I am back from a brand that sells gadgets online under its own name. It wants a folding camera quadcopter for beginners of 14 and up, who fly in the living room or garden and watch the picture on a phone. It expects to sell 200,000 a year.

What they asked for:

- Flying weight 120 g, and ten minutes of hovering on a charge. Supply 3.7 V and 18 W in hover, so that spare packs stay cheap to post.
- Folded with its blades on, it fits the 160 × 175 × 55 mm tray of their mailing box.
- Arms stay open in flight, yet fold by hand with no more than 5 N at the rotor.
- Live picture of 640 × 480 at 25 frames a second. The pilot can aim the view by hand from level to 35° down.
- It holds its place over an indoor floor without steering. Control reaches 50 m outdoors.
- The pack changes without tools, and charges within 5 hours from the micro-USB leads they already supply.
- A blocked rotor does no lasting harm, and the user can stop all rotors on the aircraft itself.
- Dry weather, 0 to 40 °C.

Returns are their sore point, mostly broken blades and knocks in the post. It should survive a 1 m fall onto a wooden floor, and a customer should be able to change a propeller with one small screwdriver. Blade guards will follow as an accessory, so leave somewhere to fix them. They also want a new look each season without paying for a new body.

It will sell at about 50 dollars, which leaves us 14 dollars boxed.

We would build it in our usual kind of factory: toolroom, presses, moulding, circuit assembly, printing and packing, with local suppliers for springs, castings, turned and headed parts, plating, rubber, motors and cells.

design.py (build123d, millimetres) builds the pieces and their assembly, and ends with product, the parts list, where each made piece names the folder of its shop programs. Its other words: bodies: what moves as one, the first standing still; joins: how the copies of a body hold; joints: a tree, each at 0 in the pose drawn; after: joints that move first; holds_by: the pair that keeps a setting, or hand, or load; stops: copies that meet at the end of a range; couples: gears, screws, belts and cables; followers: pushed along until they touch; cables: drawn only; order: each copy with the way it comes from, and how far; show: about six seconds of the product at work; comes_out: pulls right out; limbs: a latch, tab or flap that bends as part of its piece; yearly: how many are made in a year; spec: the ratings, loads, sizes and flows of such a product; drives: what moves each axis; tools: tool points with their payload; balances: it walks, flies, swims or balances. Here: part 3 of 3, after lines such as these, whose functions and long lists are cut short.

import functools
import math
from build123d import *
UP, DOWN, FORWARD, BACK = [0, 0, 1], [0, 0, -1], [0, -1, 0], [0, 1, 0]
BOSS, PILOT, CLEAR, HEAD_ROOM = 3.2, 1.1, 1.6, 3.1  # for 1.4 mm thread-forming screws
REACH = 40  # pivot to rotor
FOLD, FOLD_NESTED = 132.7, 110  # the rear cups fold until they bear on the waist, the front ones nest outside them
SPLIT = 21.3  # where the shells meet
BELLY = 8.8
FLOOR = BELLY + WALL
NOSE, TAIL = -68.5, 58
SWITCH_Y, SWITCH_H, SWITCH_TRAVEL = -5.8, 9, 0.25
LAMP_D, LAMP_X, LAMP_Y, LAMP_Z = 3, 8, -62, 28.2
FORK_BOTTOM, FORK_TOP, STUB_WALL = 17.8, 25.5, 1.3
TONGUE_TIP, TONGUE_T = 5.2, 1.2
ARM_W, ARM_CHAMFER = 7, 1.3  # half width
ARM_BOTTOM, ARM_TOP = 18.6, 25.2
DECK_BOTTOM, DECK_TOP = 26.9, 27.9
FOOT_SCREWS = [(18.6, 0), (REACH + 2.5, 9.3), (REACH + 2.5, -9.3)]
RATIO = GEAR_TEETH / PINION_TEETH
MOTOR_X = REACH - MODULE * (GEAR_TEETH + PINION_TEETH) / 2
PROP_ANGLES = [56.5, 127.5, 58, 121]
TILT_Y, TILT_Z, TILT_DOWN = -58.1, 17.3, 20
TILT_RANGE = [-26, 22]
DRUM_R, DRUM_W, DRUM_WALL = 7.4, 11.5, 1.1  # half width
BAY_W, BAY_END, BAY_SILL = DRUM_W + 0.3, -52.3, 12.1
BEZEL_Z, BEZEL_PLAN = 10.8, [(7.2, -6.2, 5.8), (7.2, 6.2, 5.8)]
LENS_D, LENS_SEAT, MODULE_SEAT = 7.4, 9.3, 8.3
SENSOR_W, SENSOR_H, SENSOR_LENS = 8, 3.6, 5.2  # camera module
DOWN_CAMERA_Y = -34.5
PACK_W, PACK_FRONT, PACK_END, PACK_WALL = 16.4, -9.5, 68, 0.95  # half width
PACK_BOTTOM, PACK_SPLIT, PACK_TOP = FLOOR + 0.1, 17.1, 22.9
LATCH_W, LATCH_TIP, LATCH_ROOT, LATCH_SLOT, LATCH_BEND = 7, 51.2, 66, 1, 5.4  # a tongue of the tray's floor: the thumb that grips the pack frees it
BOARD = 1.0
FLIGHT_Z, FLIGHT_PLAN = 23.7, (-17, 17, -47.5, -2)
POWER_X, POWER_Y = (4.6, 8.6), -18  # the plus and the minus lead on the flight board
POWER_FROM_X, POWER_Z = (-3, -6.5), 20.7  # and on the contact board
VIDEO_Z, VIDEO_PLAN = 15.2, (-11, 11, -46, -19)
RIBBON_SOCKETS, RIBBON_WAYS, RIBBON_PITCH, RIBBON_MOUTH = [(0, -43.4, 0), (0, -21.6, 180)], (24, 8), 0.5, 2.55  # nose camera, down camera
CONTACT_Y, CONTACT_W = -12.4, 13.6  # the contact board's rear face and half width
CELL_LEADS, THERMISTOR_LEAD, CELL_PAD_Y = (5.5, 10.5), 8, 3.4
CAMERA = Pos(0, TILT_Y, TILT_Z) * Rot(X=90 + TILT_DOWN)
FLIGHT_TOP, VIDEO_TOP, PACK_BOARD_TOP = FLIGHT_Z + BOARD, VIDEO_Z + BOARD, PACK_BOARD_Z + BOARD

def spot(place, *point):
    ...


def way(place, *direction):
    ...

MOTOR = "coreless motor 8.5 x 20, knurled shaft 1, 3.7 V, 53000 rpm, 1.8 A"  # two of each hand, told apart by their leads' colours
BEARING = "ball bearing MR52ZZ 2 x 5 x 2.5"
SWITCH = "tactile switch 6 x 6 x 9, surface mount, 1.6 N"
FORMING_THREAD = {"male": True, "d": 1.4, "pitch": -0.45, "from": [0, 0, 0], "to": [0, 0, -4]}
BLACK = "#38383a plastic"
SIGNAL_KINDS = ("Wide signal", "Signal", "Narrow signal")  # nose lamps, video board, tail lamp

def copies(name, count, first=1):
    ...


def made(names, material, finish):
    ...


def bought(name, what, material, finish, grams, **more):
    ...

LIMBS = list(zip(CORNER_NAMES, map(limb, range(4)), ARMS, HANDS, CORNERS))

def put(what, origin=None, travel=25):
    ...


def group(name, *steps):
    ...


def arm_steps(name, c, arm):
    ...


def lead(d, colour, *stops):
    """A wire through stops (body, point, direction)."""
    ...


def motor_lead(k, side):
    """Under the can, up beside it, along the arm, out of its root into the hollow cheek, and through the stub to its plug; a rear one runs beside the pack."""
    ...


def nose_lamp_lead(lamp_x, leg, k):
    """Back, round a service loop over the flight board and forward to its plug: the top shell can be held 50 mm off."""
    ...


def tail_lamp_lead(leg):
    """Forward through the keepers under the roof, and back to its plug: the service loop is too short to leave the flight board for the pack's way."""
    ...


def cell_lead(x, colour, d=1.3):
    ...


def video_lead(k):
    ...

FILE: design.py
def power_lead(start, end, colour):
    """A loop under the flight board, so that both boards are soldered together on the bench and go in one after the other."""
    low, turn = FLIGHT_Z - 4.2, POWER_Y - 4.2
    stops = [((start, CONTACT_Y - BOARD, POWER_Z), FORWARD), ((start, turn, low), FORWARD), (((start + end) / 2, turn - (end - start) / 2, low), (1, 0, 0)), ((end, turn, low), BACK), ((end, POWER_Y, FLIGHT_Z), UP)]
    return lead(1.3, colour, *[("frame", *stop) for stop in stops])


FOLDS = {name: hand * -(FOLD_NESTED if corner[1] < 0 else FOLD) for name, _, _, hand, corner in LIMBS}


def blades(front, rear, turns=0):
    """The rotors' joint values that point the left blades at these angles from x, and the right ones at their mirror image."""
    return {f"{name} rotor": 90 + sx * ((front if sy < 0 else rear) - 90) - angle + 360 * turns * hand for (name, _, _, hand, (sx, sy)), angle in zip(LIMBS, PROP_ANGLES)}


def detent(name, c, arm):
    root = FOOT_SCREWS[0][0] - HEAD_ROOM / 2 - 1.1
    box = [[TONGUE_TIP - 1, -ARM_W, FORK_BOTTOM - 1], [root, ARM_W, ARM_BOTTOM + 2]]
    return {"name": f"{name} detent", "of": c["Foot"], "box": box, "at": spot(arm, root, 0, ARM_BOTTOM + TONGUE_T / 2), "axis": way(arm, 0, 1, 0), "range": [0, 5.5]}


STOWED = 75  # folded, the blades lie side by side at this angle

product = {
    "name": "Folding camera quadcopter",
    "yearly": 200000,
    "pieces": {
        **made("Top shell, Bottom shell, Front canopy, Rear canopy, Camera front, Camera back", "ABS", BLACK),
        **made("Arm A, Arm B, Foot, Guard blank, Pack tray, Pack lid", "ABS", BLACK),
        **made("Nose window", "PC", "#5c6066 plastic"),
        **made("Lens cover", "PC", "clear"),
        **made("Propeller CW, Propeller CCW", "PP", BLACK),
        **made("Cap", "ABS", "chrome"),
        **made("Main gear", "acetal (POM)", "#242426 plastic"),
        **made("Pinion", "PA6", "#242426 plastic"),
        **made("Rotor shaft", "stainless steel 420", "stainless steel"),
        **made("Damping ring", "silicone", "grey rubber"),
        **made("Cell tape", "foam", "white foam"),
        **made("Barometer foam", "foam", "black foam"),
        **made("Aerial", "copper", "tin"),
        **made("Flight board, Video board, Contact board, Pack board", "FR4", "green plastic"),
        **bought("Motor can", MOTOR, "steel, nickel plated", "nickel", 4.9),
        **bought("Motor shaft", MOTOR, "stainless steel", "steel", 0.15),
        **bought("Bearing outer ring", BEARING, "bearing steel 100Cr6", "steel", 0.14),
        **bought("Bearing inner ring", BEARING, "bearing steel 100Cr6", "steel", 0.06),
        **bought("Cell", "lithium polymer pouch cell 103040, 3.7 V, 1000 mAh, 10 C, with 10 A protection board and 10k thermistor", "cell in aluminium foil", "aluminium", 23.5),
        **bought("Camera module", "camera module OV3660 8 x 8, JPEG output, 2.8 V 0.28 W, with 24-way ribbon", "plastic and glass", "black plastic", 0.45),
        **bought("Down camera", "camera module 8 x 8, 320 x 240, serial output, 3.3 V 0.1 W, with 8-way ribbon", "plastic and glass", "black plastic", 0.4),
        **bought("Power switch", SWITCH, "pa6", "black plastic", 0.25),
        **bought("Switch plunger", SWITCH, "pom", "grey plastic", 0.09),
        **bought("Barometer", "pressure sensor BMP280, 3.3 V", "ceramic and steel", "steel", 0.02),
        **bought("Motor socket", "JST PH socket B2B-PH-K, 2 ways, 2 A", "pa6", "white plastic", 0.12),
        **bought("Motor plug", "JST PH plug PHR-2, 2 ways, 2 A", "pa6", "white plastic", 0.1),
        **bought("Signal socket", "Molex PicoBlade socket 53047-0310, 3 ways, 1 A", "pa6", "ivory plastic", 0.06),
        **bought("Signal plug", "Molex PicoBlade plug 51021-0300, 3 ways, 1 A", "pa6", "ivory plastic", 0.05),
        **bought("Wide signal socket", "Molex PicoBlade socket 53047-0410, 4 ways, 1 A", "pa6", "ivory plastic", 0.08),
        **bought("Wide signal plug", "Molex PicoBlade plug 51021-0400, 4 ways, 1 A", "pa6", "ivory plastic", 0.06),
        **bought("Narrow signal socket", "Molex PicoBlade socket 53047-0210, 2 ways, 1 A", "pa6", "ivory plastic", 0.05),
        **bought("Narrow signal plug", "Molex PicoBlade plug 51021-0200, 2 ways, 1 A", "pa6", "ivory plastic", 0.04),
        **bought("Ribbon socket", "FPC socket TE 1734839-8, 8 ways, 0.5 mm pitch, with slide lock", "lcp", "ivory plastic", 0.1),
        **bought("Wide ribbon socket", "FPC socket TE 2-1734839-4, 24 ways, 0.5 mm pitch, with slide lock", "lcp", "ivory plastic", 0.2),
        **bought("Contact pins", "blade battery connector, plug, 4 ways, 2.5 mm pitch, straight, 7 A a blade, 5000 matings", "brass in pa6", "black plastic", 0.55),
        **bought("Pack socket", "blade battery connector, socket, 4 ways, 2.5 mm pitch, angled, 7 A a contact, 5000 matings", "phosphor bronze in pa6", "black plastic", 0.6),
        **bought("Charging socket", "micro-USB B socket, 5 V 1.8 A", "stainless steel", "steel", 0.2),
        "Nose lamp": {"bought": "LED 3", "finish": "white plastic"},
        "Tail lamp": {"bought": "LED 3", "finish": "red plastic"},
        "Friction ring": {"bought": "ORING 3x1"},
        "Foot pad": {"bought": "FOOT 9x1"},
        **{name: {"bought": "TAPPING 1.7x6", "finish": "blackened steel"} for name in ("Hinge screw", "Body screw")},
        **bought("Flight board screw", "thread-forming washer-head screw 1.4 x 4, head 5", "steel", "blackened steel", 0.12, threads=[FORMING_THREAD]),
        **bought("Left-hand screw", "thread-forming pan-head screw 1.4 x 4, left-hand thread", "steel", "zinc steel", 0.08, threads=[FORMING_THREAD]),
        **{name: {"bought": "TAPPING 1.4x4", "finish": "blackened steel"} for name in ("Foot screw", "Canopy screw", "Video board screw", "Propeller screw", "Camera screw")},
    },
    "bodies": {
        "frame": ["Bottom shell-1", "Top shell-1"],
        "pack": ["Pack tray-1", "Pack lid-1", "Cell tape-1", "Cell-1", "Pack board-1", "Pack socket-1", "Charging socket-1"],
        "camera": ["Camera front-1", "Camera back-1", "Lens cover-1", "Camera module-1", *copies("Camera screw", 2), *copies("Friction ring", 2)],
        "plunger": ["Switch plunger-1"],
        **{f"{name} arm": [c["Arm"], c["Foot"], c["Guard blank"], c["Foot pad"], c["Motor can"], *c["outer"], *c["screws"]] for name, c, *_ in LIMBS},
        **{f"{name} propeller": [c["Rotor shaft"], c["Main gear"], c["Propeller"], c["Cap"], c["Propeller screw"], *c["inner"]] for name, c, *_ in LIMBS},
        **{f"{name} armature": [c["Motor shaft"], c["Pinion"]] for name, c, *_ in LIMBS},
    },
    # The pack's weld is ultrasonic; the ridge on the lid that melts into the seam is not drawn
    "joins": [
        *[join for _, c, *_ in LIMBS for join in (
            *[[ring, c["Arm"], "press"] for ring in c["outer"]], *[[ring, c["Rotor shaft"], "press"] for ring in c["inner"]],
            [c["Main gear"], c["Rotor shaft"], "press"], [c["Cap"], c["Propeller"], "snap"], [c["Pinion"], c["Motor shaft"], "press"],
            [c["Motor can"], c["Arm"], "press"], [c["Guard blank"], c["Arm"], "press"], [c["Foot pad"], c["Foot"], "glue"])],
        ["Lens cover-1", "Camera front-1", "glue"], ["Camera module-1", "Camera front-1", "glue"], ["Down camera-1", "Bottom shell-1", "glue"],
        ["Nose window-1", "Top shell-1", "glue"], ["Contact board-1", "Bottom shell-1", "glue"],
        *[[lamp, "Nose window-1", "glue"] for lamp in copies("Nose lamp", 2)], ["Tail lamp-1", "Top shell-1", "glue"],
        *[[part, "Flight board-1", "solder"] for part in (*copies("Motor socket", 4), *[f"{kind} socket-1" for kind in SIGNAL_KINDS], "Power switch-1", "Barometer-1", "Aerial-1")],
        *[[f"Motor plug-{k + 1}", f"Motor socket-{k + 1}", "press"] for k in range(4)],
        *[[f"{kind} plug-1", f"{kind} socket-1", "press"] for kind in SIGNAL_KINDS],
        *[[part, "Video board-1", "solder"] for part in ("Wide ribbon socket-1", "Ribbon socket-1", "Aerial-2")],
        ["Barometer foam-1", "Flight board-1", "glue"], ["Contact pins-1", "Contact board-1", "solder"],
        ["Pack socket-1", "Pack board-1", "solder"], ["Charging socket-1", "Pack board-1", "solder"],
        ["Cell tape-1", "Pack tray-1", "glue"], ["Cell-1", "Cell tape-1", "glue"], ["Pack lid-1", "Pack tray-1", "weld"],
    ],
    "joints": [
        *[joint for name, c, arm, hand, _ in LIMBS for joint in (
            {"name": f"{name} fold", "type": "hinge", "on": "frame", "moves": f"{name} arm", "at": spot(arm, 0, 0, SPLIT), "axis": UP, "range": sorted([0, -hand * FOLD]),
             "after": {**blades(0, 0), f"{name} rotor": blades(-35, 35)[f"{name} rotor"]}, "holds_by": ["Bottom shell-1", c["Foot"]]},
            {"name": f"{name} rotor", "type": "hinge", "on": f"{name} arm", "moves": f"{name} propeller", "at": spot(arm, REACH, 0, DECK_TOP), "axis": UP},
            {"name": f"{name} motor", "type": "hinge", "on": f"{name} arm", "moves": f"{name} armature", "at": spot(arm, MOTOR_X, 0, DECK_BOTTOM), "axis": UP})],
        {"name": "camera tilt", "type": "hinge", "on": "frame", "moves": "camera", "at": [0, TILT_Y, TILT_Z], "axis": [1, 0, 0], "range": TILT_RANGE,
         "holds_by": ["Friction ring-1", "Bottom shell-1"]},
        {"name": "pack slide", "type": "slide", "on": "frame", "moves": "pack", "at": [0, TAIL, PACK_SPLIT], "axis": BACK, "range": [0, 72],
         "comes_out": True, "after": {"latch": LATCH_BEND}, "holds_by": ["Bottom shell-1", "Pack tray-1"]},
        {"name": "switch", "type": "slide", "on": "frame", "moves": "plunger", "at": [0, SWITCH_Y, FLIGHT_TOP + SWITCH_H], "axis": DOWN, "range": [0, SWITCH_TRAVEL]},
    ],
    "stops": [{"joint": f"{name} fold", "at": -hand * FOLD, "between": [c["Arm"], "Bottom shell-1"]} for name, c, _, hand, _ in LIMBS],
    "limbs": [
        *[detent(name, c, arm) for name, c, arm, *_ in LIMBS],
        {"name": "latch", "of": "Pack tray-1", "box": [[-LATCH_W - 0.4, LATCH_TIP - 0.4, BELLY - 1], [LATCH_W + 0.4, LATCH_ROOT - 0.5, FLOOR + 2]],
         "at": [0, LATCH_ROOT - 0.5, PACK_BOTTOM + PACK_WALL / 2], "axis": [-1, 0, 0], "range": [0, LATCH_BEND]},
    ],
    "followers": [{"joint": f"{name} detent", "between": [f"{name} detent", "Bottom shell-1"], "toward": -1} for name, c, *_ in LIMBS],
    "couples": [{"follows": f"{name} motor", "drive": f"{name} rotor", "ratio": -RATIO, "between": [c["Pinion"], c["Main gear"]]} for name, c, *_ in LIMBS],
    # A rotor lifts its 34 g at 5050 rpm with 4.2 mN m and 1.3 A; on a charged cell it gives 50 g at 6100 rpm with 6 mN m and 1.8 A.
    "drives": [{"joint": f"{name} rotor", "by": [c["Motor can"], c["Motor shaft"]], "rated": 0.005, "peak": 0.006, "speed": 36000} for name, c, *_ in LIMBS],
    # It carries no load but its own cameras.
    "tools": [{"on": "Lens cover-1", "at": spot(CAMERA, 0, 0, BEZEL_Z), "payload_kg": 0}],
    "balances": True,
    # Rails. 3.7 V from the cell, 4.8 A in hover and 8.7 A at most, through its 10 A protection, a 12 A fuse, the blade connector (two 7 A blades a pole) and the 22 AWG leads of the contact board.
    #   It feeds each motor through its plug and pair of leads, a low-side transistor with a diode across the motor, and a 20 milliohm shunt.
    #   The controller reads the four shunts, holds each motor to 2 A, and cuts all four when one stays at that limit for 0.2 s: a blocked rotor, which would draw 6.7 A.
    #   It also reads the cell's voltage, and lands the aircraft by itself before the lift runs out. Tests have to set the voltage for that.
    #   The power button is also the stop: it trips the break input of the motors' timer, which pulls the four gates low and keeps them so, whether the program runs or not.
    # 3.7 V, 0.7 A, behind the transistor that the power button latches: the nose lamps (12 mA each), the video board and the flight board's regulator.
    # 3.3 V, 60 mA, from that regulator, for controller, inertial sensor, barometer, receiver and tail lamp; all but the lamp work down to 2.4 V.
    # 3.8 V, 0.5 A, from the video board's boost converter, which holds it down to 2.5 V at its input, and 3.3 V from the regulator behind that: the Wi-Fi chip and, through its ribbon, the down camera.
    # 2.8 V, 0.1 A, from a second regulator, through the wide ribbon to the nose camera.
    # 5 V, 0.3 A, from the pack's micro-USB socket to its charger, which reads the cell's thermistor by a third lead.
    "cables": [
        *[motor_lead(k, side) for k in range(4) for side in (-1, 1)],
        *[power_lead(*ends) for ends in zip(POWER_FROM_X, POWER_X, ("red", "black"))],
        *[cell_lead(x, colour) for x, colour in zip(CELL_LEADS, ("red", "black"))], cell_lead(THERMISTOR_LEAD, "yellow", 0.6),
        nose_lamp_lead(LAMP_X, -1, 2), nose_lamp_lead(LAMP_X, 1, 3), nose_lamp_lead(-LAMP_X, -1, 0), nose_lamp_lead(-LAMP_X, 1, 1),
        tail_lamp_lead(-1), tail_lamp_lead(1),
        *[video_lead(k) for k in range(3)],
        lead(0.3, "orange", ("camera", spot(CAMERA, 0, 0, MODULE_SEAT - SENSOR_H), way(CAMERA, 0, 0, -1)), ("camera", spot(CAMERA, 0, 0, -DRUM_R), way(CAMERA, 0, 0, -1)),
             ("frame", (0, BAY_END + 2.6, TILT_Z + 1.3), DOWN), ("frame", (0, BAY_END + 2.6, VIDEO_Z), DOWN), ("frame", (0, BAY_END + 3.7, VIDEO_Z - 1.1), BACK),  # a loop that the tilt takes up
             ("frame", (0, BAY_END + 4.8, VIDEO_Z + 0.2), UP), ("frame", (0, RIBBON_SOCKETS[0][1] - RIBBON_MOUTH, VIDEO_TOP + 0.8), BACK)),
        lead(0.3, "orange", ("frame", (0, DOWN_CAMERA_Y + SENSOR_W / 2, FLOOR + SENSOR_H - 0.2), BACK), ("frame", (0, VIDEO_PLAN[3], FLOOR + SENSOR_H - 0.2), BACK),
             ("frame", (0, VIDEO_PLAN[3] + 1.9, VIDEO_Z), UP), ("frame", (0, RIBBON_SOCKETS[1][1] + RIBBON_MOUTH, VIDEO_TOP + 0.8), FORWARD)),
    ],
    # Leads are soldered on the bench and laid with the part that they belong to; a motor comes with its plug on, and its leads slip through the gate in the arm's root.
    # The rear motors' leads are plugged in first, and then drawn taut through their keepers toward the stub; the tail lamp's go into theirs on the bench.
    # Both ribbons are locked from above before the flight board covers their sockets. The lamps are plugged in while the top shell is held above the body.
    "order": [
        put("Bottom shell-1"),
        put("Down camera-1", UP),
        group("video", put("Video board-1"), put(["Wide ribbon socket-1", "Ribbon socket-1", "Aerial-2"], UP)), put("@video", UP), put(copies("Video board screw", 2), UP),
        group("camera", put("Camera front-1"), put("Lens cover-1", way(CAMERA, 0, 0, 1)), put("Camera module-1", way(CAMERA, 0, 0, -1)), put("Camera back-1", way(CAMERA, 0, 0, -1)),
              put(copies("Camera screw", 2), way(CAMERA, 0, 0, -1)), put("Friction ring-1", [1, 0, 0], 6), put("Friction ring-2", [-1, 0, 0], 6)),
        put("@camera", UP),
        put(copies("Damping ring", 4), UP),
        group("contacts", put("Contact board-1"), put("Contact pins-1", BACK)),
        group("flight", put("Flight board-1"), put([*copies("Motor socket", 4), *[f"{kind} socket-1" for kind in SIGNAL_KINDS], "Barometer-1", "Aerial-1"], UP),
              put(["Power switch-1", "Switch plunger-1"], UP), put("Barometer foam-1", UP)),
        put(["@contacts", "@flight"], UP), put(copies("Damping ring", 4, 5), UP), put(copies("Flight board screw", 4), UP),
        *[step for name, c, arm, _, _ in LIMBS for step in (arm_steps(name, c, arm), put(f"@{name} arm", UP, 30))],
        put([*copies("Motor plug", 4), "Signal plug-1"], UP),
        group("top", put("Top shell-1"), put("Tail lamp-1", FORWARD, 8), put("Front canopy-1", UP), put("Rear canopy-1", UP), put(copies("Canopy screw", 4), DOWN),
              group("window", put("Nose window-1"), put(copies("Nose lamp", 2), BACK)), put("@window", DOWN)),
        put(["Wide signal plug-1", "Narrow signal plug-1"], UP),
        put("@top", UP, 30), put(copies("Hinge screw", 4), UP), put(copies("Body screw", 4), DOWN),
        put([c["Propeller"] for _, c, *_ in LIMBS], UP), put([c["Propeller screw"] for _, c, *_ in LIMBS], UP), put(copies("Cap", 4), UP),
        group("pack", put("Pack tray-1"), put("Cell tape-1", UP), put("Cell-1", UP),
              group("charger", put("Pack board-1"), put(["Pack socket-1", "Charging socket-1"], UP)), put("@charger", UP), put("Pack lid-1", UP)),
        put("@pack", BACK, 75),
    ],
    "show": [
        {"move": {"switch": SWITCH_TRAVEL}, "light": True, "seconds": 0.3},
        {"move": {"switch": 0, "camera tilt": -20}, "seconds": 0.5},
        {"move": {**blades(45, 35, 4), "camera tilt": 20}, "seconds": 2.5, "steady": True},
        {"move": {**blades(STOWED - FOLD_NESTED, STOWED + FOLD, 4), **{f"{name} fold": angle for name, angle in FOLDS.items()}, "camera tilt": 0}, "light": False, "seconds": 1.5},
        {"move": {**blades(45, 35, 4), **{f"{name} fold": 0 for name in FOLDS}}, "seconds": 1.4},
    ],
    "spec": {"grams": 120, "volts": 3.7, "watts": 18, "run_hours": 0.17},
}
